We supply rack-to-picker systems to warehouse operators, whose own fitters look after the fleet. We need a low robot trolley that drives under a standing rack, lifts it, carries it and sets it down.

1. Volume: 300 a year.
2. Payload: 500 kg, its centre within 100 mm of the trolley's middle and at most 760 mm above the floor.
3. Our racks give 800 mm clear between legs, and their underside is 350 mm above the floor. On their centreline are two 38 mm round holes, 290 mm apart along the travel direction.
4. Raise the rack's feet at least 15 mm off the floor, with a full stroke in 3 s. Pick up racks that stand 15 mm out of place.
5. Turn on the spot, without a rack, in a 1,300 mm aisle.
6. Travel at 1.4 m/s or more.
7. Floors are uneven by up to 8 mm and have 5 mm sills.
8. Run seven hours on a charge at a mean 200 W, on 48 V. It charges itself at our dock, whose two sprung contacts are 60 mm apart, 130 mm above the floor, and reach 50 mm past the dock's face.
9. Dry halls, 0 to 50 °C, IP20.
10. People walk in the aisles: ISO 3691-4 applies. It must stop before it touches someone lying on the floor, and the lift must not trap fingers.
11. A stopped trolley can be pushed clear by hand. A flat one can be recharged where it stands.
12. One fitter can change the battery with hand tools.
13. Mass: at most 200 kg.
14. Cost: at most €12,000 a unit, with no more than €25,000 of tooling.

Choice of processes and suppliers is open.

# The design

## What a tall load on a low trolley asks

Loaded, the trolley weighs about 650 kg, or 6.4 kN. A load 100 mm off centre adds a moment of 500 × 9.81 × 0.1 = 490 N·m. The lift moves the payload and some 33 kg of its own: 5.2 kN.

The rack fixes the heights. The deck lies at 318 mm and its locating cones end at 335. The deck rises 32 mm before it meets the rack, so a 60 mm stroke leaves 28 mm for the feet.

| Question | Chosen | Rejected, and why |
|---|---|---|
| Steering | Two driven wheels at mid-length, four casters | Two steered drive units: four servo axes instead of two, against the cost limit |
| Uneven floor | Rockers and a cross beam | Sprung drive wheels: a loaded stop at 0.8 m/s² needs 520 N, or 1.04 kN on the tyres at a friction of 0.5. Springs set for that take 70% of the empty trolley's 1.5 kN |
| Lift | Two ball screws, one motor | Trapezoidal screws hold themselves, but at 30% efficiency 7.1 kN at 25 mm/s takes 590 W |
| Body | Vacuum-formed ABS | Injection moulding: a tool for a 952 × 692 mm part breaks the tooling limit |

## Two drive wheels, four casters, three pins

A rocker on each side joins a drive wheel to a rear caster. A cross beam carries both front casters. The frame rests on their three pins, so both drive wheels and all four casters follow the floor, with 10 mm of travel each way at the drive wheels and front casters. Grip grows with the load.

The rocker pins are 210 mm behind the axle, the front pin 365 mm ahead. The rear pins take 365/575 of the weight and the drive wheels 155/365 of that: 1.7 kN. With the drives' own weight it is about 2 kN, which grips with 1 kN.

- **Drive.** 2.4 N·m × 20 × 0.9 = 43 N·m a wheel, or 860 N for both on 200 mm tyres. Accelerating at 0.5 m/s² takes 325 N plus rolling drag. 3,000 rpm through 20:1 gives 1.57 m/s. The gearbox reaches into the wheel and its own bearings carry the load.
- **Casters.** At rest, the worst rear caster takes about 200 kg of its 250. Each has two separately turning, crowned wheels, since swinging the casters round sets the turning force.
- **Frame.** With the load forward, the front pin puts 3.2 kN on the spine, 245 mm ahead of the lift's front pad: 780 N·m, about 60 MPa in the 100 × 40 × 4 tube.

The price is a narrow support triangle. With the load 100 mm to one side, a wheel lifts at an estimated 1.4 m/s² in a bend, and a light drive wheel skids from 1.0 in a stop. The controller keeps to 0.5 m/s² in travel and 0.8 in a protective stop.

## Lifting 5 kN in a low body

One servo turns a 10:1 right-angle gearbox. Its pinion drives two ball screws, 240 mm apart, through idlers. The gears keep front and rear level and save a second motor and driver.

Four 30 mm posts take the side moment: 123 N·m each, about 50 MPa at their tapped ends. Their bushes are 78 mm apart, so each presses with 1.6 kN. Eight bushes at a friction of 0.15 add 1.9 kN, and the lift needs 7.1 kN. A 200 W motor gives 6.5 kN; the 400 W motor gives 2π × 12.7 N·m / 5 mm × 0.81 = 12.9 kN.

Ball screws run back under load, so the motor has a brake. Switches trip 2 mm before each end, and polyurethane stops follow.

The cones taper from 36 to 2 mm, so a 38 mm hole catches them up to 18 mm off.

## Keeping people whole

A safety scanner looks through a slot in the nose, 145 mm above the floor. From 1.57 m/s at 0.8 m/s² the trolley stops in 1.54 m, about 1.7 m with reaction time; the field is 2 m. Nothing looks back, so it reverses only onto the dock, at 0.05 m/s.

A skirt, the pedestal, hangs below the moving deck, and a fixed collar stands inside it. At full lift the pedestal still laps the collar by 5 mm, with a gap of 2 mm. A pressure-sensitive edge round the pedestal's foot stops the lift on its way down.

## Materials and processes at 300 a year

| Pieces | Material | Process, and what it asks |
|---|---|---|
| Floor pan, spine, outriggers | S355 | Laser, saw, weld; pin lugs reamed in line after welding |
| Rockers; cross beam | S235; S355 | Laser from 12 and 20 mm plate |
| Pivot pins, gears | C45 | Turned or hobbed, hardened, ground |
| Wheel hubs; tyres | S235; polyurethane rubber | Turned from tube; moulded on |
| Lift plates, carrier | 6061-T6 | Laser outline; the bearing and post seats bored in one set-up |
| Deck | 6061-T6, 8 mm | Laser; 13 kg, where steel would be 38 and too much for one fitter |
| Top cover, collar, pedestal | DC01 | Laser, fold; the rings in halves, so they come off the brake |
| Shell, skirt | ABS | Vacuum-formed; 5° draft on the shell |
| Bumper hoops | S355 flat bar | Bent |

The body tucks in below its crease, which would lock it on one tool. Shell and skirt are therefore formed apart and joined over a backing strip.

Motors, gearboxes, ball screws, bearings, casters, battery, drivers, scanners and safety devices are bought.

## Power, leads and the dock

The battery holds 48 V × 30 Ah = 1,440 Wh, or 7.2 hours at 200 W. The trolley's contacts match the dock's and stand on the frame, which takes the push. They stay dead unless a coded sensor reads a tag, which has to be fitted to the dock, at least 23 mm proud of its face, plus any gap left at the bumper: the sensor reads 15 mm and lies 38 mm behind the bumper's face. A socket in the tail takes a portable charger. A release button frees the wheel brakes, with power from that socket if the battery is flat.

Most leads from tail to nose lie in a tray over the left drive. Motor leads have slack for the rockers. The pedestal's leads hang in bows for the stroke and end in plugs. The deck has none.

## Together, and apart again

1. Weld the frame and beams; fit wheels and casters to the beams on the bench, then pin them in.
2. Fit drivers, rails and the safety scanner.
3. Build the lift on the bench with both nuts level before the pinion meshes, and bolt it in. Tighten the posts last, in their bushes.
4. Fit the controls and bumpers, lower the body over the controls, inside the bumpers, then fit battery, cover, pedestal and deck.

For the battery, remove the deck (4 screws), six plugs, the pedestal (4), the cover (8), the strap (2) and the battery's own plug. A drive wheel needs the whole body off: a trade for a shell without doors.

## Against the brief

| Need | Verdict |
|---|---|
| 500 kg | Drives, casters, spine and lift posts carry it at rest by the sums above; fatigue at the spine's welds is to be worked out, tipping and skidding to be tested |
| Fit under racks | Met: 726 mm wide; cones 13 mm clear even when stopped at the lower switch, and 5 mm where the trolley also stands 8 mm high |
| Feet 15 mm clear, 3 s | Time met: 2.4 s. Height is 26 mm at the upper switch on a level floor, less about 1 mm of tilt and the tyres' squash, to be tested. Missed on the worst floor: with the front casters and one side's wheels 8 mm low, the frame leans 8 mm in 530, which costs a leg 400 mm out beside the front casters 6 mm more: 26 − 1 − 8 − 6 = 11 mm. At this deck height the stroke must grow by 4 mm plus the squash, and pedestal and collar with it to keep their lap; a deck 8 mm lower would need another 8. The cones are 17 mm high: at 25 they would be 5 mm clear, and strike a rack where the trolley stands 8 mm high |
| 15 mm misplacement | The cones catch 18 mm, which leaves 3 mm for the trolley's own stopping error; that, and whether a full rack slides home on cones whose flanks rise at only 33°, is to be tested |
| 1,300 mm aisle | Met empty: 1,138 mm circle. With a load toward a front corner, one drive wheel is at its grip limit |
| 1.4 m/s | Met: 1.57 |
| 8 mm unevenness | Met: the worst mix of 8 mm highs and lows turns rockers and cross beam by about 2°, within their 2.7° and 2.4° |
| 5 mm sills | Missed from rest: the front casters need 0.58 × 2.3 = 1.3 kN against 1 kN of grip. At 0.3 m/s, to be tested. Climbing from rest with the load forward takes wheels well over 125 mm, too tall for this body: can the buyer ramp the sills? |
| Seven hours, dock | 7.2 h from a new, warm battery; cold or aged, to be tested; a 3% loss already misses, so a 40 Ah pack (7.7 h at 80% capacity) must find room. Dock met once it has its tag: contacts 60 apart, 130 high and 37 mm behind the bumper's face |
| 0 to 50 °C, IP20 | To be tested; watch the 20 mm scanner slot and the open underside. Both pass IP20's 12.5 mm ball, a miss: live parts need their own covers, to be worked out wherever a finger reaches a terminal or a lug |
| ISO 3691-4 | To be tested. A power loss at speed drops the wheel brakes. At 1.3 N·m they stop a load at 0.8 m/s², where 3.2 would give 2.0 and skid a wheel. They are built for stopping, not only for holding: each takes 650 × 1.57² / 4 = 400 J. Even these can skid an empty trolley, to be tested. Stopping short of a person is missed to the sides and rear: there the trolley has only bumper edges, which act on touch and leave the middle 630 mm of each side bare. Two safety scanners at opposite corners must see all round; room, cost and masking of the rack's legs are to be worked out |
| Fingers | Guarded at the pedestal, but for an 8 mm notch for leads on each side of the collar, to be tested. The lamps come down unsensed, with only a sounder, but leave a finger its 25 mm over the cover; 8 mm lower they would leave under 18. Missed between the rising deck and the rack, or under the rack's feet as they come down, where nothing senses a hand: once there are scanners all round, the deck may move only while they see nobody in reach, except to rise off a finger under the pedestal's edge |
| Push clear, recharge | Provided; push force to be tested |
| Battery change | Met with hand tools for the 15 kg pack; whether one fitter can lift out the 40 Ah pack, about 20 kg, is to be tested once it has its room |
| 200 kg | Estimated at 150, perhaps 170; to be weighed |
| Cost | Neither the unit nor its tooling is costed; both need quotes before release. One lift motor, two drive axes, laser-cut plate and formed covers serve it |

## Still to be drawn

- Not in the model below, and needed before its release: a longer lift stroke, scanners all round, the 40 Ah battery, covers for live parts.
- To be settled with the buyer before release: the sills, the dock's tag.

design.py (build123d, millimetres) builds the pieces and their assembly, and ends with product, the parts list, where each made piece names the folder of its shop programs. Part 1 of 4:

FILE: design.py
"""Lifting AGV transport trolley: two drive wheels on rockers, four casters, a twin ball-screw lift under a full-length deck.

The nose points to -x, the left side to -y. The origin lies on the floor midway between the drive wheels.
"""

import math
from functools import cache

from build123d import *


SIDES = (-1, 1)


def four(x, y, centre=0):
    """The corners of a rectangle."""
    return [(centre + i * x, j * y) for i in SIDES for j in SIDES]


def ring(d, count, start=0):
    """Points evenly spaced on a pitch circle."""
    turns = [math.radians(start + 360 * k / count) for k in range(count)]
    return [(d / 2 * math.cos(a), d / 2 * math.sin(a)) for a in turns]


# ---- Threads and screws (ISO 261, ISO 273)
PITCH = {3: 0.5, 4: 0.7, 5: 0.8, 6: 1, 8: 1.25, 12: 1, 16: 2, 17: 1, 22: 1, 30: 1.5}
CORE = {3: 2.5, 4: 3.3, 5: 4.2, 6: 5, 8: 6.8, 16: 14}
CLEAR = {3: 3.4, 4: 4.5, 5: 5.5, 6: 6.6, 8: 9, 16: 17.5}
SINK = {4: 9.2, 5: 11.4, 6: 13.6, 8: 18.1, 16: 33.8}
CAP_HEAD = {3: 5.5, 4: 7, 5: 8.5, 6: 10, 8: 13}
BUTTON_HEAD = {3: 5.7, 4: 7.6, 5: 9.5, 6: 10.5, 8: 14}
CLINCH_HOLE, RIVET_NUT_HOLE, GROMMET_HOLE = {3: 4.2, 4: 5.4}, 9, 7
LEAD_IN, TIGHT, GRIP = 0.5, 0.012, 0.02  # chamfer at a fit; a k6 journal over its bearing; an N7 seat or P9 keyway under its part
SLIP = 0.015  # an H7 seat over an outer ring that floats

# ---- Shell and skirt; each is formed on its own tool, and they are joined over a backing strip along the crease, then painted as one
CREASE_Z, SHELL_TOP = 90, 234
SHELL_L, SHELL_W, SHELL_R, SHELL_DRAFT, SHELL_EDGE = 952, 692, 115, 5, 10
SHELL_WALL, TRIM_RUN, ROOT_GAP = 3, 20, 0.2  # the weld fills the gap
SEAM_LAP, SEAM_STRIP_T, GLUE_LINE = 10, 2, 0.05
SWELL_R, SWELL_DEPTH, SWELL_EDGE, SWELL_DRAFT, SWELL_PROUD = 102, 16, 8, 1, 0.5
SHELL_OPENING = [(446, 166), (400, 166), (400, 215), (357, 258), (-357, 258), (-400, 215), (-400, 85), (-446, 85)]  # half; the battery lifts out through it
OPENING_R = 12
SKIRT_Z, SKIRT_EDGE = 38, 7
SKIRT_ROWS = [  # height, half length, half width, corner radius
    (SKIRT_Z, 460, 339, 112), (50, 460.5, 340.5, 112), (60, 462, 342, 112), (70, 466, 343.5, 113), (80, 472, 345, 114),
    (CREASE_Z, SHELL_L / 2, SHELL_W / 2, SHELL_R), (100, 478, 347, 116), (CREASE_Z + TRIM_RUN, 479, 348, 117)]
SKIRT_OPENING = (904, 662, 104)  # the body lifts off over the floor pan and the wheels
WHEEL_NOTCH_L, WHEEL_NOTCH_Z = 206, 43
WINDOW_W, WINDOW_Z = 44, 66
END_NOTCH_W, END_NOTCH_Z, NOSE_NOTCH_Y = 140, 76, -89  # they pass the charge block and the safety scanner as the body lifts off
SCAN_SLOT, SCAN_SLOT_H, SCAN_CUTTER, SCAN_CUT = (-208, 134), 20, 63, 6  # in the nose; a disc cutter runs so deep between these ends

# ---- Wheels and casters
WHEEL_D, HUB_D = 200, 160
WHEEL_W, TRACK, TYRE_EDGE = 50, 600, 3
AXLE_Z = WHEEL_D / 2
HUB_RECESS_D, HUB_WEB = 146, 14
HUB_BORE, HUB_HOLES = 104, ring(126, 8, 22.5)
CASTER_X, CASTER_Y, CASTER_D = 365, 240, 75
CASTER_H, CASTER_ROOM, TRAIL = 100, 72, 25
TWIN_W, TWIN_PITCH, TWIN_CROWN = 20, 24, 25  # a caster's two crowned wheels turn separately, so it swivels under load within the drive wheels' grip
CASTER_W = TWIN_PITCH + TWIN_W
CASTER_PLATE, CASTER_HOLES, CASTER_PAD_T = (100, 80, 5), four(40, 30), 10
CASTERS = four(CASTER_X, CASTER_Y)

# ---- Frame
PAN_L, PAN_W, PAN_R, PAN_T = 900, 658, 102, 5
PAN_Z = SKIRT_Z + SHELL_WALL
PAN_TOP = PAN_Z + PAN_T
PAN_NOTCH, PAN_NOTCH_R = [(46, 66), (46, 218), (72, 218), (72, 268), (100, 268), (100, PAN_W)], 12  # under motor, gearbox and wheel
TUBE_H, TUBE_WALL, TUBE_R = 40, 4, 8
TUBE_TOP = PAN_TOP + TUBE_H
SPINE_W, SPINE_TAIL = 100, 444
OUTRIGGER_W, OUTRIGGER_L, OUTRIGGER_X = 60, 222, 120
REAR_OUTRIGGER_W = 120  # it carries both a lift pad and a rocker's lugs
REAR_OUTRIGGER_X = OUTRIGGER_X + (REAR_OUTRIGGER_W - OUTRIGGER_W) / 2
PAD_W, PAD_L, PAD_T, PAD_BOSS, PAD_HOLE = 40, 250, 8, 60, 32
HOLD_DOWN_Y = 105

# ---- Suspension
# The frame would tip back over the rockers' pins. With 500 kg 760 high and 100 aft, that takes 2.7 m/s2 (4.3 centred); the drives give 2.6 at most.
# With that load 100 to one side, a wheel lifts at 1.4 m/s2 in a bend and skids at 1.0 in a stop: the controller keeps to 0.5, and to 0.8 in a stop.
PIVOT_X, PIVOT_Y, PIVOT_Z, BEAM_PIVOT_Z = 210, 226, 150, 125
PIN_D, PIN_PLAY, PIN_ENDS = 20, 0.03, (-42, 50)
BOSS_D, BOSS_L, BOSS_BORE, WELD_GAP = 40, 60, 24, 0.2
BUSH_L, BUSH_FLANGE_D, BUSH_FLANGE_T, BUSH_OVERSIZE = 20, 30, 2, 0.045
LUG_W, LUG_T, LUG_ABOVE, LUG_R = 44, 8, 30, 8
LUG_TOE, LUG_WRAP = REAR_OUTRIGGER_W - TUBE_R, 30  # a rocker's lug is welded across the outrigger's top to its front wall, and so far down its rear wall
LUG_GAP = BOSS_L + 2 * BUSH_FLANGE_T + 1
SPINE_NOSE = -CASTER_X - LUG_GAP / 2  # the cross beam's front lug closes the spine's end
LUG_FOOT_W, LUG_NECK_R, LUG_SPAN, LUG_FIT = 112, 5, 124, 0.5  # both of the cross beam's lugs are welded to the spine's side walls
KEEPER_H, KEEPER_T, KEEPER_EDGE, KEEPER_SLOT = 22, 4, 6, 4.3
KEEPER_HOLES = [(-12, 18), (12, 18)]
BEAM_T, CROSS_BEAM_T, BEAM_R = 12, 20, 6
ROCKER_Y, ROCKER_DISC_R, ROCKER_LOW, ROCKER_BACK = 246, 76, 34, 32
ROCKER_SWING, BEAM_SWING = 2.7, 2.4  # 10 mm each way at the drive wheels and at the front casters
BUFFER_D, BUFFER_H, BUFFER_STUD = 20, 20, 6
HEEL_X, BEAM_FOOT_Y, FOOT_W = 280, 130, 28

# ---- Wheel drive; heights count outward from the rocker's outer face
GEARBOX_SPIGOT, GEARBOX_BACK, GEARBOX_FLANGE_D, GEARBOX_FLANGE_T = 100, 16, 138, 10
GEARBOX_HOLES = ring(122, 6)
WHEEL_OFFSET = TRACK / 2 - ROCKER_Y - BEAM_T / 2
WHEEL_RATIO = 20
DRIVE_SERVO = dict(square=80, length=160, flange=10, spigot=70, circle=90, screw=5, shaft=19, reach=35, key=6)  # 80 mm servo flange
LIFT_SERVO = dict(square=60, length=150, flange=8, spigot=50, circle=70, screw=4, shaft=14, reach=30, key=5)  # 60 mm servo flange
SERVO_PLUGS, PLUG_SIZE = (44, 20), 16  # power and encoder, from the motor's tail

# ---- Lift
STROKE, SCREW_D, SCREW_LEAD, LIFT_RATIO = 60, 25, 5, 10
MODULE, GEAR_TEETH, IDLER_TEETH, GEAR_W, BACKLASH = 2, 28, 32, 20, 0.15
IDLER_X = MODULE * (GEAR_TEETH + IDLER_TEETH) / 2
SCREW_X = 2 * IDLER_X
BASE_Z, BASE_T = TUBE_TOP + PAD_T, 20
BASE_TOP = BASE_Z + BASE_T
BASE_QUARTER, BASE_R = [(155, 100), (142, 165), (85, 165), (85, 68)], 12
THRUST_BEARING, TOP_BEARING, IDLER_BEARING = (17, 40, 17.5), (15, 32, 9), (12, 28, 8)  # 3203, 6002, 6001
THRUST_RELIEF, TOP_DEPTH, TOP_RELIEF, IDLER_LIP, PINION_RELIEF = 34, 10, 28, 24, 24
THRUST_DEPTH = THRUST_BEARING[2] - 0.2  # the outer ring stands proud, so that its cap clamps it
THRUST_Z = BASE_TOP - THRUST_DEPTH
THRUST_TOP = THRUST_Z + THRUST_BEARING[2]
BEARING_CAP_W, BEARING_CAP_T, BEARING_CAP_HOLES = 58, 4, four(21, 21)
LOCK_NUT_D, LOCK_NUT_H, SPACER_D, SPACER_L = 28, 7, 24, 8
HOLD_DOWN_BORE, HOLD_DOWN_DEPTH = 15, 8
GEAR_Z = THRUST_TOP + SPACER_L
STUD_COLLAR, STUD_DEPTH = 16, 8
SCREW_GEAR_BORE, SCREW_KEY_W, SCREW_KEY_L, SCREW_KEYWAY_TO = 20, 6, 16, 12.8  # DIN 6885
PINION_HUB_D, PINION_L, PINION_BORE, KEY_W, KEY_L, KEYWAY_TO = 26, 28, 14, 5, 20, 9.3  # DIN 6885
SADDLE_L, SADDLE_W, SADDLE_H, SADDLE_GAP, SADDLE_ROOF = 60, 132, 41, 80, 8
SADDLE_SCREWS, DOWELS, DOWEL_D, DOWEL_L = four(18, 57), [(0, -53), (0, 53)], 6, 20
REDUCER_Z = BASE_TOP + SADDLE_H
REDUCER_SPIGOT, REDUCER_HOLES, REDUCER_RISE, REDUCER_REACH = 40, ring(52, 4, 45), 68, 50
NUT_Z, NUT_D, NUT_L, NUT_FLANGE_D, NUT_FLANGE_T = 151, 40, 42, 62, 10  # DIN 69051
NUT_CIRCLE = 51
NUT_HOLES = [p for k, p in enumerate(ring(NUT_CIRCLE, 8)) if k % 4]
NUT_PAD = (60, 68, 6)  # it lets the bridge tilt on the nut: the guides' 2.4 mrad under an offset load put 6 N m on the balls
SHOULDER_D, SHOULDER_THREAD = 6, 9.5  # ISO 7379
BRIDGE_L, BRIDGE_W, BRIDGE_T = 66, 170, 15
BRIDGE_Z = NUT_Z + NUT_FLANGE_T + NUT_PAD[2]
SIDE_PLATE_W, SIDE_PLATE_T, SIDE_PLATE_Y, SIDE_PLATE_HOLE, SIDE_PLATE_ROOM = 50, 15, 43, 14, 3
STOP_D, UPPER_STOP_H, LOWER_STOP_H = 25, 15, 18  # at the drive's peak force they give 1.5 and 1.8 mm; nothing rigid meets within 3
TOP_PLATE_Z, TOP_PLATE_T = BRIDGE_Z + BRIDGE_T + STROKE + UPPER_STOP_H, 15
TOP_PLATE_TOP = TOP_PLATE_Z + TOP_PLATE_T
TOP_PLATE_QUARTER, TOP_PLATE_R, ACCESS_D = [(170, 40), (206, 100), (206, 200), (90, 200), (90, 70)], 30, 18
PILLARS, PILLAR_D, PILLAR_SPIGOT, SPIGOT_L, SPIGOT_PLAY = four(SCREW_X, 145), 30, 16, 5, 0.1
PILLAR_L = TOP_PLATE_Z - BASE_TOP
GUIDES, POST_D, POST_L, POST_PLAY = four(168, 160), 30, 198, 0.06
# Each post, of shafting ground to h6, stands in a register of the carrier. Its screw draws it up with 50 kN, so the joint stays shut
# to 245 N m; the rated load 100 mm to one side puts 123 N m on it.
POST_SEAT, POST_SCREW, POST_SCREW_L, POST_SCREW_TAP = 6, 16, 40, 32
SEAT_D, SEAT_L, SEAT_BORE, SEAT_FLANGE_D, SEAT_FLANGE_T, SEAT_PLAY = 44, 104, 34, 76, 6, 0.06
SEAT_HOLES, GUIDE_BUSH_L = ring(58, 4, 45), 30
UPPER_STOPS, LOWER_STOPS = four(SCREW_X, 72), four(165, 100)
SWITCH_Y, SWITCH_X, SWITCH_GAP, SWITCH_D, SWITCH_L = -68, -176, 2, 12, 45
SWITCH_LEAD = 2  # the nut bridge's edge passes a switch's axis so far before the end of the stroke
SWITCH_Z = [BRIDGE_Z + SWITCH_LEAD, BRIDGE_Z + BRIDGE_T + STROKE - SWITCH_LEAD]
SWITCH_BRACKET_W, SWITCH_BRACKET_T = 36, 3
SWITCH_BRACKET_PATH = [(-130, BASE_TOP + SWITCH_BRACKET_T / 2), (SWITCH_X, BASE_TOP + SWITCH_BRACKET_T / 2), (SWITCH_X, 252)]
SWITCH_BRACKET_SCREWS = [(-143, SWITCH_Y + s * 10) for s in SIDES]

# ---- Deck, pedestal and lamps
DECK_X = -5
DECK_L, DECK_W, DECK_R, DECK_T, DECK_EDGE = 928, 660, 100, 8, 1
CARRIER_Z, CARRIER_T = TOP_PLATE_TOP + LOWER_STOP_H, 20
DECK_Z = CARRIER_Z + CARRIER_T
DECK_SCREWS = four(175, 200)
DECK_HOLES = [(-244, 0), (244, 0)]  # tapped M6 for lifting eyes
CONES, CONE_D, CONE_FOOT, CONE_H, CONE_TIP = [(-145, 0), (145, 0)], 36, 6, 17, 2  # they pass under a rack even where the trolley stands 8 mm high
PEDESTAL = [(-308, 95), (DECK_X - 215, 257), (DECK_X + 215, 257), (261, 144)]  # outer corners of one side
PEDESTAL_Z, PEDESTAL_T, SEAM = 240, 2, 0.4
RING_W, RING_T, RING_TAB = 16, 4, 18
RING_SCREWS, RING_POCKET_D, RING_POCKET, RING_TAP = four(135, 222, DECK_X), 30, 5, 9  # the pedestal hangs on the carrier, so the deck has no leads
RING_Z = DECK_Z - RING_POCKET
CARRIER_QUARTER = [(185, 30), (215, 70), (215, 190), (195, 232)]  # the top cover passes over it, and a driver past it to the battery strap
CARRIER_WINDOW, CARRIER_R = (160, 260), 15
CARRIER_BORE, CARRIER_BORE_DEPTH, CONE_SCREW_ROOM = 15, 9, 20
LAMP_Z, LAMP_D, LAMP_STAND, LAMP_LIT, LAMP_CAP, LAMP_TAB = 278, 25, 15, 290, 20, 19  # lowered, they leave a finger 25 mm over the top cover
LAMP_SCREWS, LAMP_CABLE_X, LAMP_CABLE_CAP, LAMP_CABLE_HOLE = four(174, 8), 193, 22, 10

# ---- Finger guard
# A collar on the top cover shuts the room under the pedestal when the deck is up. A closing edge runs all round the pedestal's foot:
# whatever lies under it stops the lift within 1.5 mm, and the lift then rises.
GUARD_GAP, CLOSING_W, CLOSING_H, CLOSING_LEG = 2, 4, 3, (1.5, 14)
COLLAR_T, COLLAR_INSET, COLLAR_TOP, COLLAR_SEAM, COLLAR_LEDGE = 2, CLOSING_W + GUARD_GAP, RING_Z - 3, 0.1, 6
NOTCH_W, NOTCH_Z, CLOSING_LEAD_Z = 8, 244, 249  # in the collar, for the leads of lamp and closing edge

# ---- Top cover and what stands on it
COVER_L, COVER_W, COVER_R, COVER_T = 906, 646, 92, 1.5
COVER_TOP = SHELL_TOP + COVER_T
SHELL_POSTS = four(177, 282) + [(-420, s * 115) for s in SIDES] + [(424, s * 180) for s in SIDES]
SHELL_POST_D, SHELL_POST_L = 16, SHELL_TOP - SHELL_WALL - PAN_TOP
HATCH_X, HATCH_L, HATCH_W, HATCH_T = 304, 80, 304, 8
HATCH_SCREWS, HATCH_OPENING = four(28, 138), (48, 240)
SCANNER_X, SCANNER_D, SCANNER_EARS = -378, 62, [(-42, 0), (42, 0)]
SCANNER_BODY_H, SCANNER_H = 22, 41  # the lowered deck leaves 33 mm over it, where a finger needs 25 (ISO 13854)
CAMERA_X, CAMERA_SIZE = -440, (20, 90, 15)
CAMERA_EARS, COVER_CABLE_HOLE = [(4, -53), (4, 53)], 12
GAUGE_W, GAUGE_T, GAUGE_SLOPE, GAUGE_FACE = 100, 2, 52, 30
GAUGE_RIDGE = (462, 254)
GAUGE_PATH = [(431, COVER_TOP + GAUGE_T / 2), (450, COVER_TOP + GAUGE_T / 2), GAUGE_RIDGE,
              (GAUGE_RIDGE[0] + GAUGE_FACE * math.cos(math.radians(GAUGE_SLOPE)), GAUGE_RIDGE[1] - GAUGE_FACE * math.sin(math.radians(GAUGE_SLOPE)))]
GAUGE_SCREWS, GAUGE_DOWN, GAUGE_EARS, GAUGE_CABLE = [(438, -35), (438, 35)], 18, 40, (422, 0)

# ---- Bumpers
BUMPER_L, BUMPER_W, BUMPER_R, BUMPER_END = 1000, 726, 125, 316
BUMPER_Z, BUMPER_H, EDGE_T, HOOP_T = 41, 20, 10, 8
HOOP_X, HOOP_Y = BUMPER_L / 2 - EDGE_T - HOOP_T, BUMPER_W / 2 - EDGE_T - HOOP_T
SIDE_BLOCK_X, END_BLOCK_Y, BLOCK_W, BLOCK_H = 344, 148, 40, 15
SIDE_BLOCK_L, END_BLOCK_L, BLOCK_HOLE, BLOCK_FOOT, BLOCK_SCREW_Z, LEAD_HOLE = 33, 50, 11, 9, 8, 6

# ---- Battery and electrics
BATTERY_X, BATTERY_SIZE = 319, (186, 320, 130)
TRAY_T, TRAY_RIM, TRAY_PLAY = 2, 25, 1
BATTERY_Z = TUBE_TOP + TRAY_T
BATTERY_TOP = BATTERY_Z + BATTERY_SIZE[2]
BATTERY_PAD, PAD_SQUEEZE = (160, 40, 4), 1.2
STRAP_RISE = BATTERY_TOP + BATTERY_PAD[2] - PAD_SQUEEZE - TUBE_TOP
STRAP_W, STRAP_T, STRAP_HALF, STRAP_END, STRAP_HOLE = 40, 2, 100, 124, 115
STRAP_PATH = [(x, z + STRAP_T / 2) for x, z in [(-STRAP_END, 0), (-STRAP_HALF, 0), (-STRAP_HALF, STRAP_RISE),
                                                (STRAP_HALF, STRAP_RISE), (STRAP_HALF, 0), (STRAP_END, 0)]]
STRAP_SCREWS = [(BATTERY_X + s * STRAP_HOLE, 0) for s in SIDES]
COOLER_AT, COOLER_SIZE = (-232, 160), (130, 196, 6)
COOLER_SCREWS = four(50, 32.5)
DRIVERS, DRIVER_SIZE, DRIVER_EAR = [-65, 0, 65], (96, 44, 90), 56
DRIVER_X = -3  # on their plate the drivers stand toward the nose, clear of the guide post
RAIL_AT, RAIL_L, RAIL_SCREWS = (-238, -207), 238, [(0, -85), (0, 85)]
RAIL_W, RAIL_H, RAIL_BASE = 35, 7.5, 27  # EN 60715 top-hat rail
CONVERTER, FUSE_BLOCK, CONTACTOR, SAFETY_UNIT = (120, 32, 100), (80, 54, 70), (80, 36, 90), (100, 67.5, 105)
CONVERTER_Y, FUSE_Y, CONTACTOR_Y, SAFETY_Y = -110, -155, (-202, -240), -293
RELAY_RAIL_AT, RELAY_RAIL_L, RELAY_RAIL_SCREWS = (-215, 0), 70, [(0, -23), (0, 23)]
CHARGE_RAIL_AT, CHARGE_RAIL_L, CHARGE_RAIL_SCREWS = (186, -80), 60, [(0, -13), (0, 13)]  # it lies along x, on the left rear outrigger
RELAY, CHARGE_FUSE = (90, 22.5, 65), (80, 18, 70)
PRECHARGE_Y, BRAKE_RELAY_Y, MONITOR_Y, CHARGE_CONTACTOR_Y, CHARGE_FUSE_Y = -23, 0, 23, 10, -19
RESISTOR_AT, RESISTOR_SIZE, RESISTOR_EARS = (-247, 285), (76, 30, 24), [(-44, 0), (44, 0)]
SHELF_X, SHELF_Z, SHELF_SIZE = -352, 168, (112, 340, 4)
SHELF_TOP = SHELF_Z + SHELF_SIZE[2]
SHELF_POSTS, SHELF_POST_D = [(x, s * y) for x, y in ((-44, 125), (44, 62)) for s in SIDES], 16
PLUG_BLOCK_X, PLUG_BLOCK_SIZE, PLUG_BLOCK_EARS, PORT_PITCH = -280, (24, 132, 15), [(0, -72), (0, 72)], 22  # a hand reaches it through the top cover's opening
PORTS = {name: (0, (k - 2.5) * PORT_PITCH) for k, name in enumerate(("closing edge", "left lamp", "camera", "scanner", "gauge", "right lamp"))}
SHELF_TONGUE = (56, 160)
LEAD_PLUG, POWER_PLUG, PLUG_THREAD = (12, 14.5, 22), (30, 34, 30), 8  # thread, diameter, height; M12 is IEC 61076-2-101
CABLE_TRAY_ENDS, CABLE_TRAY_Y, CABLE_TRAY_Z = (-160, 340), -210, 190
CABLE_TRAY_W, CABLE_TRAY_H, CABLE_TRAY_T, TIE_HOLE, TIE_PITCH = 48, 22, 1.5, 5, 110
TRAY_POSTS = [(-70, -205), (262, -205)]
SAFETY_SCANNER_AT, SAFETY_SCANNER_SIZE, SCAN_Z = (-423, -65), 80, 145  # it sees the 200 mm test piece of ISO 3691-4 lying down
STAND_SIZE, STAND_Y, STAND_SCREWS = 40, -15, [(-12, 0), (12, 0)]
CONTROLLER_Y, CONTROLLER_SIZE, CONTROLLER_EARS = 95, (74, 140, 40), four(44, 55)
BOARD_Y, BOARD_SIZE, BOARD_HOLES, BOARD_STAND = -95, (100, 130, 1.6), four(45, 60) + [(-45, 0), (45, 0)], 10
BOARD_Z = SHELF_Z + BOARD_STAND
STANDOFF_HOLE, SOCKET_H = 4.2, 7
BOARD_SOCKETS = {"supply": (36, -45), "left lamp": (36, -28), "speaker": (36, -14), "right lamp": (36, 0), "lower switch": (36, 17), "upper switch": (36, 34),
                 "buttons": (-36, -40), "gauge": (-36, -18), "battery": (-36, 4), "controller": (-36, 30)}
SPEAKER_AT, SPEAKER_D, SPEAKER_H, SPEAKER_EARS = (-326, -125), 50, 28, [(0, -32), (0, 32)]
SPEAKER_HOLES, SPEAKER_HOLE_D = [(0, 0)] + ring(24, 6), 7
CHAIN_AT = (240, 120)
BUTTON_Z, BUTTON_HOLE = 160, 22.3  # IEC 60947-5-1
BUTTON_PLATE = (44, 70, 2)
STOP_Y, PUSH_Y = 208, (-90, -125, -160)  # release, reset, power
MAIN_SWITCH_AT = (110, 150)
UPRIGHT_X, UPRIGHT_T = SPINE_TAIL, 5  # the charge bracket and the socket plate stand on the frame, behind holes in the shell
SOCKET_Y, SOCKET_D, SOCKET_L, SOCKET_PLATE_W, SOCKET_WELL = -208, 30, 35, 50, 50
CHARGE_Z, CHARGE_BLOCK, CHARGE_PITCH, CHARGE_SCREWS = 130, (130, 50, 12), 60, [(-56, 0), (56, 0)]
CONTACT_D, CONTACT_T, CONTACT_STUD, CONTACT_SINK, CONTACT_WELL, CONTACT_ROOM = 36, 6, 30, 4, 44, 24
DOCK_SENSOR, DOCK_SENSOR_RISE, DOCK_SENSOR_FOOT, DOCK_SENSOR_EARS = (88, 25, 13), 42, 7, [(-39, 0), (39, 0)]  # it reads the dock's tag through the shell
ANTENNA_AT = (-170, 200)


# ---------------------------------------------------------------- Features that many pieces share

def rod(d, z0, z1, at=((0, 0),), mode=Mode.ADD):
    """Round bosses along z in the piece that is being built."""
    with Locations(*[(x, y, (z0 + z1) / 2) for x, y in at]):
        Cylinder(d / 2, abs(z1 - z0), mode=mode)


def bore(d, z0, z1, at=((0, 0),)):
    rod(d, z0, z1, at, Mode.SUBTRACT)


def block(length, width, z0, z1, at=((0, 0),), mode=Mode.ADD):
    with Locations(*[(x, y, (z0 + z1) / 2) for x, y in at]):
        Box(length, width, abs(z1 - z0), mode=mode)


def facing(at, way, x_dir=None):
    """The place whose z points along way; its y stands upright where it can."""
    across = Vector(0, 0, 1).cross(Vector(way))
    return Plane(at, x_dir=x_dir or (across if across.length > 1e-6 else (1, 0, 0)), z_dir=way).location


def moved(points, dx=0, dy=0):
    return [(x + dx, y + dy) for x, y in points]


def whole(quarter):
    """An outline that is symmetric both ways, from the corners of one quarter."""
    half = quarter + [(-x, y) for x, y in reversed(quarter)]
    return half + [(-x, -y) for x, y in half]


def turned(profile):
    """The solid of a profile (radius, height) about z."""
    with BuildPart() as piece:
        with BuildSketch(Plane.XZ):
            Polygon(*profile, align=None)
        revolve(axis=Axis.Z)
    return piece.part


def tap_depths(d, depth):
    """Length of full thread, and depth of the core drill to its shoulder and to its point."""
    shoulder = depth + 3 * PITCH[d]
    return depth, shoulder, shoulder + CORE[d] / 2 * math.tan(math.radians(31))


def blind_taps(d, depth, places):
    """Tapped blind holes that go down from each place."""
    thread, shoulder, point = tap_depths(d, depth)
    hole = turned([(0, 0), (0, -point), (CORE[d] / 2, -shoulder), (CORE[d] / 2, -thread), (d / 2, -thread), (d / 2, 0)])
    with Locations(*places):
        add(hole, mode=Mode.SUBTRACT)


def lead_ins(d, z, at=((0, 0),), way=1):
    """Chamfers at the mouths of bores that open upward (1) or downward (-1) at z."""
    cone = turned([(0, z), (0, z - way * LEAD_IN), (d / 2, z - way * LEAD_IN), (d / 2 + LEAD_IN, z)])
    with Locations(*at):
        add(cone, mode=Mode.SUBTRACT)


def rounded(corners, radius):
    """A face with all its corners rounded."""
    with BuildSketch() as face:
        Polygon(*corners, align=None)
        fillet(face.vertices(), radius)
    return face.sketch


def strip(path, thickness, width):
    """Sheet along a path in XY (its middle plane), bent at each corner with an inside radius of one thickness."""
    with BuildPart() as piece:
        with BuildSketch():
            with BuildLine():
                FilletPolyline(*path, radius=1.5 * thickness)
                offset(amount=thickness / 2, kind=Kind.INTERSECTION)
            make_face()
            for end, inner in ((path[0], path[1]), (path[-1], path[-2])):
                with Locations(Location(end, math.degrees(math.atan2(end[1] - inner[1], end[0] - inner[0])))):
                    Rectangle(thickness, 2 * thickness, align=(Align.MIN, Align.CENTER), mode=Mode.SUBTRACT)
        extrude(amount=width, dir=(0, 0, 1))
    return piece.part


def on_strip(path, leg, along, height):
    """A place on a strip's middle plane, so far along one leg; its z is square to the sheet, to the left of the path."""
    start, way = Vector(path[leg]), (Vector(path[leg + 1]) - Vector(path[leg])).normalized()
    return facing(start + way * along + Vector(0, 0, height), (-way.Y, way.X, 0), way)


def strip_holes(path, thickness, holes):
    """Holes (leg, along, height, diameter) through a strip."""
    for leg, along, height, d in holes:
        with Locations(on_strip(path, leg, along, height)):
            Cylinder(d / 2, 2 * thickness, mode=Mode.SUBTRACT)


def swung(point, pivot, degrees):
    """Where a point lies after it has turned about a pivot, counter-clockwise."""
    arm = (Vector(point) - Vector(pivot)).rotate(Axis.Z, degrees) + Vector(pivot)
    return arm.X, arm.Y


def gear_face(teeth):
    """Involute teeth of 20 degrees, the first on +x."""
    pitch_r, pressure = MODULE * teeth / 2, math.radians(20)
    base_r, root_r, tip_r = pitch_r * math.cos(pressure), pitch_r - 1.25 * MODULE, pitch_r + MODULE
    involute = lambda a: math.tan(a) - a
    half = lambda r: (math.pi * MODULE / 2 - BACKLASH) / (2 * pitch_r) + involute(pressure) - involute(math.acos(base_r / r))
    radii = [base_r + 0.3 + (tip_r - base_r - 0.3) * k / 4 for k in range(5)]
    heel, step = half(base_r) + 0.3 * MODULE / root_r, 2 * math.pi / teeth
    polar = lambda r, a: (r * math.cos(a), r * math.sin(a))
    with BuildSketch() as face:
        with BuildLine():
            for a in (k * step for k in range(teeth)):
                for s in SIDES:
                    flank = Spline(*[polar(r, a + s * half(r)) for r in radii])
                    TangentArc(flank @ 0, polar(root_r, a + s * heel), tangent=-(flank % 0))
                ThreePointArc(polar(tip_r, a - half(tip_r)), polar(tip_r, a), polar(tip_r, a + half(tip_r)))
                ThreePointArc(polar(root_r, a + heel), polar(root_r, a + step / 2), polar(root_r, a + step - heel))
        make_face()
    return face.sketch


# ---------------------------------------------------------------- Frame

BLOCK_PLACES = {  # on the pan, with x pointing out at the hoop
    "side": [Location((i * SIDE_BLOCK_X, j * HOOP_Y, PAN_TOP), 90 * j) for i in SIDES for j in SIDES],
    "end": [Location((i * HOOP_X, j * END_BLOCK_Y, PAN_TOP), 90 - 90 * i) for i in SIDES for j in SIDES]}
BLOCK_SCREWS = [tuple((place * Pos(BLOCK_FOOT - length, s * BLOCK_HOLE)).position)[:2]
                for kind, length in (("side", SIDE_BLOCK_L), ("end", END_BLOCK_L)) for place in BLOCK_PLACES[kind] for s in SIDES]
PAN_BUFFERS = [(HEEL_X, s * ROCKER_Y) for s in SIDES] + [(-CASTER_X, s * BEAM_FOOT_Y) for s in SIDES]
STAND_AT = (SAFETY_SCANNER_AT[0], SAFETY_SCANNER_AT[1] + STAND_Y)
PAN_TAPS = {4: moved(RAIL_SCREWS, *RAIL_AT) + moved(SPEAKER_EARS, *SPEAKER_AT) + moved(RESISTOR_EARS, *RESISTOR_AT),
            5: BLOCK_SCREWS + moved(COOLER_SCREWS, *COOLER_AT) + [CHAIN_AT],
            6: PAN_BUFFERS}


def make_floor_pan():
    with BuildPart() as piece:
        with BuildSketch():
            RectangleRounded(PAN_L, PAN_W, PAN_R)
            for turn in (0, 180):
                add(rounded(PAN_NOTCH + [(-x, y) for x, y in reversed(PAN_NOTCH)], PAN_NOTCH_R), rotation=turn, mode=Mode.SUBTRACT)
            with Locations(*CASTERS):
                Circle(CASTER_ROOM, mode=Mode.SUBTRACT)
        extrude(amount=PAN_T)
        bore(CLEAR[5], 0, PAN_T, SHELL_POSTS + moved(SHELF_POSTS, SHELF_X) + TRAY_POSTS + moved(STAND_SCREWS, *STAND_AT))
        bore(SPEAKER_HOLE_D, 0, PAN_T, moved(SPEAKER_HOLES, *SPEAKER_AT))
        for d, at in PAN_TAPS.items():
            bore(d, 0, PAN_T, at)
    return piece.part


def box_tube(width, length):
    """Rectangular tube along x, about its middle (EN 10219)."""
    with BuildPart() as piece:
        with BuildSketch(Plane.YZ):
            RectangleRounded(width, TUBE_H, TUBE_R)
            RectangleRounded(width - 2 * TUBE_WALL, TUBE_H - 2 * TUBE_WALL, TUBE_R - TUBE_WALL, mode=Mode.SUBTRACT)
        extrude(amount=length / 2, both=True)
    return piece.part


SPINE_TAPS = moved(RELAY_RAIL_SCREWS, *RELAY_RAIL_AT)


def make_spine():
    with BuildPart() as piece:
        with Locations(((SPINE_NOSE + SPINE_TAIL) / 2, 0)):
            add(box_tube(SPINE_W, SPINE_TAIL - SPINE_NOSE))
        bore(RIVET_NUT_HOLE, 0, TUBE_H, STRAP_SCREWS)
        bore(4, 0, TUBE_H, SPINE_TAPS)
    return piece.part


OUTRIGGER_Y = (SPINE_W + OUTRIGGER_L) / 2
OUTRIGGER_HOLES = [(y - OUTRIGGER_Y, 0) for y in (ROCKER_Y, HOLD_DOWN_Y)]  # for a toe stop's rivet nut, and under a lift pad's thread


def make_outrigger():
    with BuildPart() as piece:
        add(box_tube(OUTRIGGER_W, OUTRIGGER_L))
        bore(RIVET_NUT_HOLE, 0, TUBE_H, OUTRIGGER_HOLES)
    return piece.part


REAR_OUTRIGGER_HOLES = [(HOLD_DOWN_Y - OUTRIGGER_Y, s * (REAR_OUTRIGGER_X - OUTRIGGER_X)) for s in SIDES]  # under a lift pad's thread, on either side
REAR_OUTRIGGER_TAPS = [(-CHARGE_RAIL_AT[1] - OUTRIGGER_Y, CHARGE_RAIL_AT[0] - REAR_OUTRIGGER_X + y) for _, y in CHARGE_RAIL_SCREWS]


def make_rear_outrigger():
    with BuildPart() as piece:
        add(box_tube(REAR_OUTRIGGER_W, OUTRIGGER_L))
        bore(RIVET_NUT_HOLE, 0, TUBE_H, REAR_OUTRIGGER_HOLES)
        bore(4, 0, TUBE_H, REAR_OUTRIGGER_TAPS)
    return piece.part


def make_lift_pad():
    """Its boss backs the thrust bearing's seat, round the ball screw's lock nut."""
    with BuildPart() as piece:
        with BuildSketch():
            RectangleRounded(PAD_W, PAD_L, BEAM_R)
            RectangleRounded(PAD_BOSS, PAD_BOSS + 2 * BEAM_R, BEAM_R)
        extrude(amount=PAD_T)
        bore(PAD_HOLE, 0, PAD_T)
        bore(8, 0, PAD_T, [(0, s * HOLD_DOWN_Y) for s in SIDES])
    return piece.part


def make_pivot_lug():
    """Its foot stands on the floor pan and caps the spine; shoulders and weld stay below the safety scanner."""
    foot, shoulder = PAN_TOP - BEAM_PIVOT_Z, TUBE_H - TUBE_WALL / 2
    with BuildPart() as piece:
        with BuildSketch() as outline:
            with Locations((0, foot)):
                Rectangle(LUG_W, LUG_ABOVE - foot, align=(Align.CENTER, Align.MIN))
                Rectangle(LUG_FOOT_W, shoulder, align=(Align.CENTER, Align.MIN))
            fillet(outline.vertices().group_by(Axis.Y)[1], LUG_NECK_R)
            fillet(outline.vertices().group_by(Axis.Y)[-1], LUG_R)
        extrude(amount=LUG_T)
        bore(PIN_D, 0, LUG_T)
        bore(6, 0, LUG_T, KEEPER_HOLES)
    return piece.part


def make_rear_pivot_lug():
    """Straddles the spine, and takes the cross beam's thrust when the casters meet a sill."""
    seat = TUBE_TOP - BEAM_PIVOT_Z
    half = [(LUG_SPAN / 2, seat - LUG_WRAP), (LUG_SPAN / 2, seat + 2 * LUG_T), (LUG_W / 2, LUG_ABOVE)]
    with BuildPart() as piece:
        with BuildSketch():
            add(rounded(half + [(-x, y) for x, y in reversed(half)], BEAM_R))
            with Locations((0, seat)):
                RectangleRounded(SPINE_W + 2 * LUG_FIT, TUBE_H, TUBE_R, align=(Align.CENTER, Align.MAX), mode=Mode.SUBTRACT)
        extrude(amount=LUG_T)
        bore(PIN_D, 0, LUG_T)
    return piece.part


def make_rocker_lug():
    """In side view about its pin, which stands over the rear outrigger's rear wall."""
    foot, wall = TUBE_TOP - PIVOT_Z, REAR_OUTRIGGER_X + REAR_OUTRIGGER_W / 2 - PIVOT_X
    with BuildPart() as piece:
        with BuildSketch() as outline:
            Polygon((LUG_W / 2, LUG_ABOVE), (-LUG_W / 2, LUG_ABOVE), (-LUG_W / 2, 0), (wall - LUG_TOE, foot + LUG_T), (wall - LUG_TOE, foot),
                    (wall, foot), (wall, foot - LUG_WRAP), (LUG_W / 2, foot - LUG_WRAP), align=None)
            fillet(outline.vertices().group_by(Axis.Y)[-1] + outline.vertices().group_by(Axis.Y)[0].sort_by(Axis.X)[-1:], LUG_R)
        extrude(amount=LUG_T)
        bore(PIN_D, 0, LUG_T)
        bore(6, 0, LUG_T, KEEPER_HOLES)
    return piece.part


TRAY_HALF = [size / 2 + TRAY_PLAY for size in BATTERY_SIZE[:2]]  # to the inside of the rims


def make_battery_tray():
    """A floor with four rims; the corners stay open."""
    with BuildPart() as piece:
        for turn, (half, other) in ((0, TRAY_HALF), (90, TRAY_HALF[::-1])):
            x, length = half + TRAY_T / 2, 2 * (other - 2 * TRAY_T)
            channel = strip([(-x, TRAY_RIM), (-x, TRAY_T / 2), (x, TRAY_T / 2), (x, TRAY_RIM)], TRAY_T, length)
            add(Rot(0, 0, turn) * Plane.XZ.offset(-length / 2).location * channel)
    return piece.part


STRAP_HOLES = [(0, STRAP_END - STRAP_HOLE, STRAP_W / 2, CLEAR[6]), (4, STRAP_HOLE - STRAP_HALF, STRAP_W / 2, CLEAR[6])]


def make_battery_strap():
    with BuildPart() as piece:
        add(strip(STRAP_PATH, STRAP_T, STRAP_W))
        strip_holes(STRAP_PATH, STRAP_T, STRAP_HOLES)
    return piece.part


def make_battery_pad():
    with BuildPart() as piece:
        block(*BATTERY_PAD[:2], 0, BATTERY_PAD[2])
    return piece.part


# ---------------------------------------------------------------- Suspension and wheels

PAD_TOP = CASTER_H + CASTER_PAD_T


def make_rocker_arm():
    """In side view about the wheel's axle. Toe and heel lie flat on their stops at the ends of the swing."""
    pivot, tail = (PIVOT_X, PIVOT_Z), CASTER_X + CASTER_PLATE[0] / 2 - 10
    toe = [swung((-OUTRIGGER_X + s * FOOT_W / 2, TUBE_TOP + BUFFER_H), pivot, -ROCKER_SWING) for s in SIDES]
    heel = [swung((HEEL_X + s * FOOT_W / 2, PAN_TOP + BUFFER_H), pivot, ROCKER_SWING) for s in SIDES]
    belly, back = TUBE_TOP + 14, PIVOT_Z + ROCKER_BACK
    corners = [*toe, (-60, AXLE_Z + 15), (60, belly), (HEEL_X - 35, belly), *heel, (HEEL_X + FOOT_W, PAD_TOP), (tail, PAD_TOP),
               (tail, PAD_TOP + 25), (PIVOT_X + 30, back), (-30, back), (toe[0][0], toe[0][1] + 22)]
    with BuildPart() as piece:
        with BuildSketch() as outline:
            Polygon(*moved(corners, 0, -AXLE_Z), align=None)
            Circle(ROCKER_DISC_R)
            split(bisect_by=Plane.ZX.offset(ROCKER_LOW - AXLE_Z))
            fillet(outline.vertices(), BEAM_R / 2)
        extrude(amount=BEAM_T)
        bore(GEARBOX_SPIGOT, 0, BEAM_T)
        bore(CLEAR[8], 0, BEAM_T, GEARBOX_HOLES)
        bore(BOSS_D + WELD_GAP, 0, BEAM_T, [(PIVOT_X, PIVOT_Z - AXLE_Z)])
    return piece.part


def make_cross_beam():
    """Seen from the tail, about its pivot."""
    foot = [swung((BEAM_FOOT_Y + s * FOOT_W / 2, PAN_TOP + BUFFER_H), (0, BEAM_PIVOT_Z), BEAM_SWING) for s in SIDES]
    end = CASTER_Y + CASTER_PLATE[0] / 2 - 10
    half = [(BEAM_FOOT_Y - 35, TUBE_TOP + 7), *foot, (BEAM_FOOT_Y + 30, PAD_TOP), (end, PAD_TOP), (end, PAD_TOP + 22), (40, BEAM_PIVOT_Z + 33)]
    with BuildPart() as piece:
        extrude(rounded(moved(half + [(-x, y) for x, y in reversed(half)], 0, -BEAM_PIVOT_Z), BEAM_R / 2), CROSS_BEAM_T)
        bore(BOSS_D + WELD_GAP, 0, CROSS_BEAM_T)
    return piece.part


def make_pivot_boss():
    with BuildPart() as piece:
        rod(BOSS_D, -BOSS_L / 2, BOSS_L / 2)
        bore(BOSS_BORE, -BOSS_L / 2, BOSS_L / 2)
        chamfer(piece.edges().filter_by(GeomType.CIRCLE), LEAD_IN)
    return piece.part


def make_caster_pad():
    with BuildPart() as piece:
        with BuildSketch():
            RectangleRounded(*CASTER_PLATE[:2], LUG_R)
        extrude(amount=CASTER_PAD_T)
        bore(8, 0, CASTER_PAD_T, CASTER_HOLES)
    return piece.part


KEEPER_AT = LUG_GAP / 2 + LUG_T


def make_pivot_pin():
    with BuildPart() as piece:
        rod(PIN_D - PIN_PLAY, *PIN_ENDS)
        chamfer(piece.edges().filter_by(GeomType.CIRCLE), 2 * LEAD_IN)
        middle = KEEPER_AT + KEEPER_T / 2
        block(PIN_D, PIN_D, middle - KEEPER_SLOT / 2, middle + KEEPER_SLOT / 2, [(0, KEEPER_EDGE + PIN_D / 2)], Mode.SUBTRACT)
    return piece.part


def make_pin_keeper():
    """An axle holder after DIN 15058: its edge lies in the pin's slot."""
    with BuildPart() as piece:
        with BuildSketch():
            with Locations((0, KEEPER_EDGE + 0.1 + KEEPER_H / 2)):
                RectangleRounded(LUG_W, KEEPER_H, KEEPER_T)
        extrude(amount=KEEPER_T)
        bore(CLEAR[6], 0, KEEPER_T, KEEPER_HOLES)
    return piece.part


def make_wheel_hub():
    with BuildPart() as piece:
        rod(HUB_D, -WHEEL_W / 2, WHEEL_W / 2)
        bore(HUB_BORE, -WHEEL_W / 2, WHEEL_W / 2)
        for s in SIDES:
            bore(HUB_RECESS_D, s * HUB_WEB / 2, s * WHEEL_W / 2)
            lead_ins(HUB_RECESS_D, s * WHEEL_W / 2, way=s)
            lead_ins(HUB_BORE, s * HUB_WEB / 2, way=s)
        bore(CLEAR[8], -HUB_WEB / 2, HUB_WEB / 2, HUB_HOLES)
    return piece.part


def make_tyre():
    with BuildPart() as piece:
        rod(WHEEL_D, -WHEEL_W / 2, WHEEL_W / 2)
        fillet(piece.edges().filter_by(GeomType.CIRCLE), TYRE_EDGE)
        bore(HUB_D, -WHEEL_W / 2, WHEEL_W / 2)
    return piece.part


# ---------------------------------------------------------------- Lift

SCREWS, IDLERS, HOLD_DOWNS = [(s * SCREW_X, 0) for s in SIDES], [(s * IDLER_X, 0) for s in SIDES], four(SCREW_X, HOLD_DOWN_Y)
SIDE_PLATES = four(SCREW_X, SIDE_PLATE_Y)
SIDE_PLATE_SCREWS = [(x + s * SIDE_PLATE_HOLE, y) for x, y in SIDE_PLATES for s in SIDES]
SEAT_SCREWS = [p for guide in GUIDES for p in moved(SEAT_HOLES, *guide)]
BEARING_CAP_SCREWS = [p for screw in SCREWS for p in moved(BEARING_CAP_HOLES, *screw)]
SIDE_PLATE_L = CARRIER_Z - BRIDGE_Z - BRIDGE_T
BASE_SEATS = [(THRUST_BEARING[1] - GRIP, THRUST_DEPTH, SCREWS), (PILLAR_SPIGOT, SPIGOT_L + 1, PILLARS), (IDLER_BEARING[0], STUD_DEPTH + 1, IDLERS)]
TOP_PLATE_SEATS = [(TOP_BEARING[1] + SLIP, TOP_DEPTH, SCREWS), (PILLAR_SPIGOT, SPIGOT_L + 1, PILLARS), (SEAT_D, TOP_PLATE_T, GUIDES)]


def make_lift_base():
    with BuildPart() as piece:
        extrude(rounded(whole(BASE_QUARTER), BASE_R), BASE_T)
        for d, depth, at in BASE_SEATS:
            bore(d, BASE_T - depth, BASE_T, at)
            lead_ins(d, BASE_T, at)
        bore(HOLD_DOWN_BORE, BASE_T - HOLD_DOWN_DEPTH, BASE_T, HOLD_DOWNS)
        for d, at in ((THRUST_RELIEF, SCREWS), (PINION_RELIEF, [(0, 0)]), (CLEAR[8], PILLARS + HOLD_DOWNS),
                      (6, IDLERS + SADDLE_SCREWS), (5, SWITCH_BRACKET_SCREWS + BEARING_CAP_SCREWS), (DOWEL_D, DOWELS)):
            bore(d, 0, BASE_T, at)
    return piece.part


def make_bearing_cap():
    """Holds the thrust bearing's outer ring down when its screw pulls."""
    with BuildPart() as piece:
        with BuildSketch():
            RectangleRounded(BEARING_CAP_W, BEARING_CAP_W, LUG_R)
        extrude(amount=BEARING_CAP_T)
        bore(THRUST_RELIEF, 0, BEARING_CAP_T)
        bore(CLEAR[5], 0, BEARING_CAP_T, BEARING_CAP_HOLES)
    return piece.part


def make_lift_top_plate():
    with BuildPart() as piece:
        extrude(rounded(whole(TOP_PLATE_QUARTER), TOP_PLATE_R), TOP_PLATE_T)
        with BuildSketch():
            with Locations(*SIDE_PLATES):
                RectangleRounded(SIDE_PLATE_W + 4 * SIDE_PLATE_ROOM, SIDE_PLATE_T + 2 * SIDE_PLATE_ROOM, 7)
        extrude(amount=TOP_PLATE_T, mode=Mode.SUBTRACT)
        for d, depth, at in TOP_PLATE_SEATS:
            bore(d, 0, depth, at)
            lead_ins(d, 0, at, -1)
        for d, at in ((TOP_RELIEF, SCREWS), (ACCESS_D, HOLD_DOWNS), (CLEAR[8], PILLARS), (6, SEAT_SCREWS + UPPER_STOPS + LOWER_STOPS)):
            bore(d, 0, TOP_PLATE_T, at)
    return piece.part


PILLAR_TAP = SIDE_PLATE_TAP = 20
POST_TAP, CONE_TAP, BLOCK_TAP = 14, 9, 13


def make_lift_pillar():
    with BuildPart() as piece:
        rod(PILLAR_D, 0, PILLAR_L)
        rod(PILLAR_SPIGOT - SPIGOT_PLAY, -SPIGOT_L, PILLAR_L + SPIGOT_L)
        chamfer(piece.edges().group_by(Axis.Z)[0] + piece.edges().group_by(Axis.Z)[-1], LEAD_IN)
        blind_taps(8, PILLAR_TAP, [Pos(0, 0, PILLAR_L + SPIGOT_L), facing((0, 0, -SPIGOT_L), (0, 0, -1))])
    return piece.part


STUD_TOP = GEAR_Z - BASE_TOP + 2 * IDLER_BEARING[2] - 0.5

def make_idler_stud():
    with BuildPart() as piece:
        rod(IDLER_BEARING[0], 0, STUD_TOP)
        rod(IDLER_BEARING[0] - PIN_PLAY, -STUD_DEPTH, 0)
        rod(STUD_COLLAR, 0, GEAR_Z - BASE_TOP)
        chamfer(piece.edges().group_by(Axis.Z)[0] + piece.edges().group_by(Axis.Z)[-1], LEAD_IN)
        bore(CLEAR[6], -STUD_DEPTH, STUD_TOP)
    return piece.part


def make_pinion():
    with BuildPart() as piece:
        extrude(gear_face(GEAR_TEETH), GEAR_W)
        rod(PINION_HUB_D, GEAR_W, PINION_L)
        bore(PINION_BORE, 0, PINION_L)
        lead_ins(PINION_BORE, PINION_L)
        block(KEYWAY_TO, KEY_W, 0, PINION_L, [(KEYWAY_TO / 2, 0)], Mode.SUBTRACT)
    return piece.part


def make_idler_gear():
    with BuildPart() as piece:
        extrude(gear_face(IDLER_TEETH), GEAR_W)
        bore(IDLER_BEARING[1] - GRIP, 0, 2 * IDLER_BEARING[2])
        bore(IDLER_LIP, 0, GEAR_W)
        lead_ins(IDLER_BEARING[1], 0, way=-1)
    return piece.part


def make_screw_gear():
    with BuildPart() as piece:
        extrude(gear_face(GEAR_TEETH), GEAR_W)
        bore(SCREW_GEAR_BORE, 0, GEAR_W)
        lead_ins(SCREW_GEAR_BORE, GEAR_W)
        block(SCREW_KEYWAY_TO, SCREW_KEY_W, 0, GEAR_W, [(SCREW_KEYWAY_TO / 2, 0)], Mode.SUBTRACT)
    return piece.part


DOWEL_PLAY = 0.02
DOWEL_SLOT_L, DOWEL_SLOT_W, DOWEL_SLOT_DEPTH = 8, DOWEL_D + 0.1, 10  # the second dowel stands in a slot that points at the first


def make_motor_saddle():
    with BuildPart() as piece:
        block(SADDLE_L, SADDLE_W, 0, SADDLE_H)
        block(SADDLE_L, SADDLE_GAP, 0, SADDLE_H - SADDLE_ROOF, mode=Mode.SUBTRACT)
        for d, at in ((REDUCER_SPIGOT, [(0, 0)]), (CLEAR[5], REDUCER_HOLES), (CLEAR[6], SADDLE_SCREWS), (DOWEL_D + DOWEL_PLAY, DOWELS[:1])):
            bore(d, 0, SADDLE_H, at)
        with BuildSketch(), Locations(DOWELS[1]):
            SlotOverall(DOWEL_SLOT_L, DOWEL_SLOT_W, rotation=90)
        extrude(amount=DOWEL_SLOT_DEPTH, mode=Mode.SUBTRACT)
    return piece.part


def make_nut_bridge():
    with BuildPart() as piece:
        with BuildSketch():
            RectangleRounded(BRIDGE_L, BRIDGE_W, BEAM_R)
        extrude(amount=BRIDGE_T)
        bore(NUT_D + 1, 0, BRIDGE_T)
        bore(5, 0, BRIDGE_T, NUT_HOLES)
        bore(CLEAR[8], 0, BRIDGE_T, four(SIDE_PLATE_HOLE, SIDE_PLATE_Y))
    return piece.part


def make_nut_pad():
    """Lies between a ball nut's flange and its bridge; the shoulder screws pass through its slots and carry the torque."""
    with BuildPart() as piece:
        with BuildSketch():
            RectangleRounded(*NUT_PAD[:2], BEAM_R)
            Circle((NUT_D + 1) / 2, mode=Mode.SUBTRACT)
            for turn in (45, 90, 135):
                SlotCenterToCenter(NUT_CIRCLE, CLEAR[6], rotation=turn, mode=Mode.SUBTRACT)
        extrude(amount=NUT_PAD[2])
    return piece.part


def make_side_plate():
    with BuildPart() as piece:
        block(SIDE_PLATE_W, SIDE_PLATE_T, 0, SIDE_PLATE_L)
        for z, way in ((0, -1), (SIDE_PLATE_L, 1)):
            blind_taps(8, SIDE_PLATE_TAP, [facing((s * SIDE_PLATE_HOLE, 0, z), (0, 0, way)) for s in SIDES])
    return piece.part


def make_guide_post():
    with BuildPart() as piece:
        rod(POST_D, -POST_L, 0)
        chamfer(piece.edges().filter_by(GeomType.CIRCLE), 2 * LEAD_IN)
        blind_taps(POST_SCREW, POST_SCREW_TAP, [Pos(0, 0, 0)])
    return piece.part


def make_guide_seat():
    with BuildPart() as piece:
        rod(SEAT_D - SEAT_PLAY, -SEAT_L, 0)
        chamfer(piece.edges().group_by(Axis.Z)[0], LEAD_IN)
        rod(SEAT_FLANGE_D, 0, SEAT_FLANGE_T)
        bore(SEAT_BORE, -SEAT_L, SEAT_FLANGE_T)
        lead_ins(SEAT_BORE, SEAT_FLANGE_T)
        lead_ins(SEAT_BORE, -SEAT_L, way=-1)
        with Locations(*[(x, y, SEAT_FLANGE_T) for x, y in SEAT_HOLES]):
            CounterSinkHole(CLEAR[6] / 2, SINK[6] / 2, SEAT_FLANGE_T, 90)
    return piece.part


SWITCH_BRACKET_HOLES = ([(0, SWITCH_BRACKET_PATH[0][0] - x, SWITCH_BRACKET_W / 2 + y - SWITCH_Y, CLEAR[5]) for x, y in SWITCH_BRACKET_SCREWS]
                        + [(1, z - SWITCH_BRACKET_PATH[1][1], SWITCH_BRACKET_W / 2, SWITCH_D + 0.5) for z in SWITCH_Z])


def make_switch_bracket():
    with BuildPart() as piece:
        add(strip(SWITCH_BRACKET_PATH, SWITCH_BRACKET_T, SWITCH_BRACKET_W))
        strip_holes(SWITCH_BRACKET_PATH, SWITCH_BRACKET_T, SWITCH_BRACKET_HOLES)
    return piece.part


# ---------------------------------------------------------------- Deck and pedestal

def octagon(inset):
    """The corners of the pedestal's right side, nose first, so far inside its skin."""
    corners = [Vector(PEDESTAL[0][0], 0), *map(Vector, PEDESTAL), Vector(PEDESTAL[-1][0], 0)]
    inward = [(b - a).normalized().cross(Vector(0, 0, 1)) for a, b in zip(corners, corners[1:])]
    return [tuple(c + (m + n) * (inset / (1 + m.dot(n))))[:2] for c, m, n in zip(corners[1:], inward, inward[1:])]


def octagon_face(inset, radius):
    side = octagon(inset)
    return rounded(side[::-1] + [(x, -y) for x, y in side], radius)


def half_octagon(inset, seam):
    """The path of one half, from the seam at the nose to the seam at the tail."""
    side = octagon(inset)
    return [(side[0][0], seam / 2), *side, (side[-1][0], seam / 2)]


PEDESTAL_PATH, COLLAR_PATH = half_octagon(PEDESTAL_T / 2, SEAM), half_octagon(COLLAR_INSET + COLLAR_T / 2, COLLAR_SEAM)
PEDESTAL_H, COLLAR_H = RING_Z + RING_T - PEDESTAL_Z, COLLAR_TOP - COVER_TOP
PEDESTAL_MIDDLE, LAMP_LEAD_X = DECK_X - PEDESTAL_PATH[2][0], DECK_X + LAMP_CABLE_X
PEDESTAL_HOLES = [(2, PEDESTAL_MIDDLE + LAMP_CABLE_X, LAMP_Z - PEDESTAL_Z, LAMP_CABLE_HOLE)]
PEDESTAL_TAPS = [(2, PEDESTAL_MIDDLE + x, LAMP_Z - PEDESTAL_Z + z, 3) for x, z in LAMP_SCREWS]


def make_right_pedestal():
    with BuildPart() as piece:
        add(strip(PEDESTAL_PATH, PEDESTAL_T, PEDESTAL_H))
        strip_holes(PEDESTAL_PATH, PEDESTAL_T, PEDESTAL_HOLES + PEDESTAL_TAPS)
    return piece.part


def make_left_pedestal():
    return mirror(make_right_pedestal(), Plane.XZ)


def make_pedestal_ring():
    """Ties the pedestal's halves; its four tabs lie in pockets of the carrier, under the deck."""
    with BuildPart() as piece:
        with BuildSketch() as window:
            add(octagon_face(PEDESTAL_T + RING_W, BEAM_R))
            with Locations(*[(x, y + math.copysign(RING_TAB, y)) for x, y in RING_SCREWS]):
                SlotCenterToCenter(2 * RING_TAB, RING_TAB, rotation=90, mode=Mode.SUBTRACT)
        extrude(octagon_face(PEDESTAL_T, PEDESTAL_T), RING_T, dir=(0, 0, 1))
        extrude(window.sketch, RING_T, dir=(0, 0, 1), mode=Mode.SUBTRACT)
        with Locations(*[(x, y, RING_T) for x, y in RING_SCREWS]):
            CounterSinkHole(CLEAR[4] / 2, SINK[4] / 2, counter_sink_angle=90)
    return piece.part


def make_carrier():
    """A thick frame under the deck, on the side plates and the guide posts."""
    with BuildPart() as piece:
        with BuildSketch():
            add(rounded(whole(CARRIER_QUARTER), CARRIER_R))
            RectangleRounded(*CARRIER_WINDOW, 2 * CARRIER_R, mode=Mode.SUBTRACT)
        extrude(amount=CARRIER_T)
        with Locations(*[(x, y, CARRIER_T) for x, y in SIDE_PLATE_SCREWS]):
            CounterBoreHole(CLEAR[8] / 2, CARRIER_BORE / 2, CARRIER_BORE_DEPTH)
        with Locations(*[(x, y, CARRIER_T) for x, y in GUIDES]):
            CounterSinkHole(CLEAR[POST_SCREW] / 2, SINK[POST_SCREW] / 2, counter_sink_angle=90)
        bore(POST_D + SPIGOT_PLAY, 0, POST_SEAT, GUIDES)
        lead_ins(POST_D + SPIGOT_PLAY, 0, GUIDES, -1)
        bore(RING_POCKET_D, CARRIER_T - RING_POCKET, CARRIER_T, RING_SCREWS)
        blind_taps(4, RING_TAP, [Pos(x, y, CARRIER_T - RING_POCKET) for x, y in RING_SCREWS])
        for d, at in ((8, moved(DECK_SCREWS, DECK_X)), (CONE_SCREW_ROOM, moved(CONES, DECK_X))):
            bore(d, 0, CARRIER_T, at)
    return piece.part


def make_deck():
    with BuildPart() as piece:
        with BuildSketch():
            RectangleRounded(DECK_L, DECK_W, DECK_R)
        extrude(amount=DECK_T)
        chamfer(piece.edges().group_by(Axis.Z)[0] + piece.edges().group_by(Axis.Z)[-1], DECK_EDGE)
        with Locations(*[(x, y, DECK_T) for x, y in DECK_SCREWS]):
            CounterSinkHole(CLEAR[8] / 2, SINK[8] / 2, counter_sink_angle=90)
        bore(CLEAR[8], 0, DECK_T, CONES)
        bore(6, 0, DECK_T, DECK_HOLES)
    return piece.part
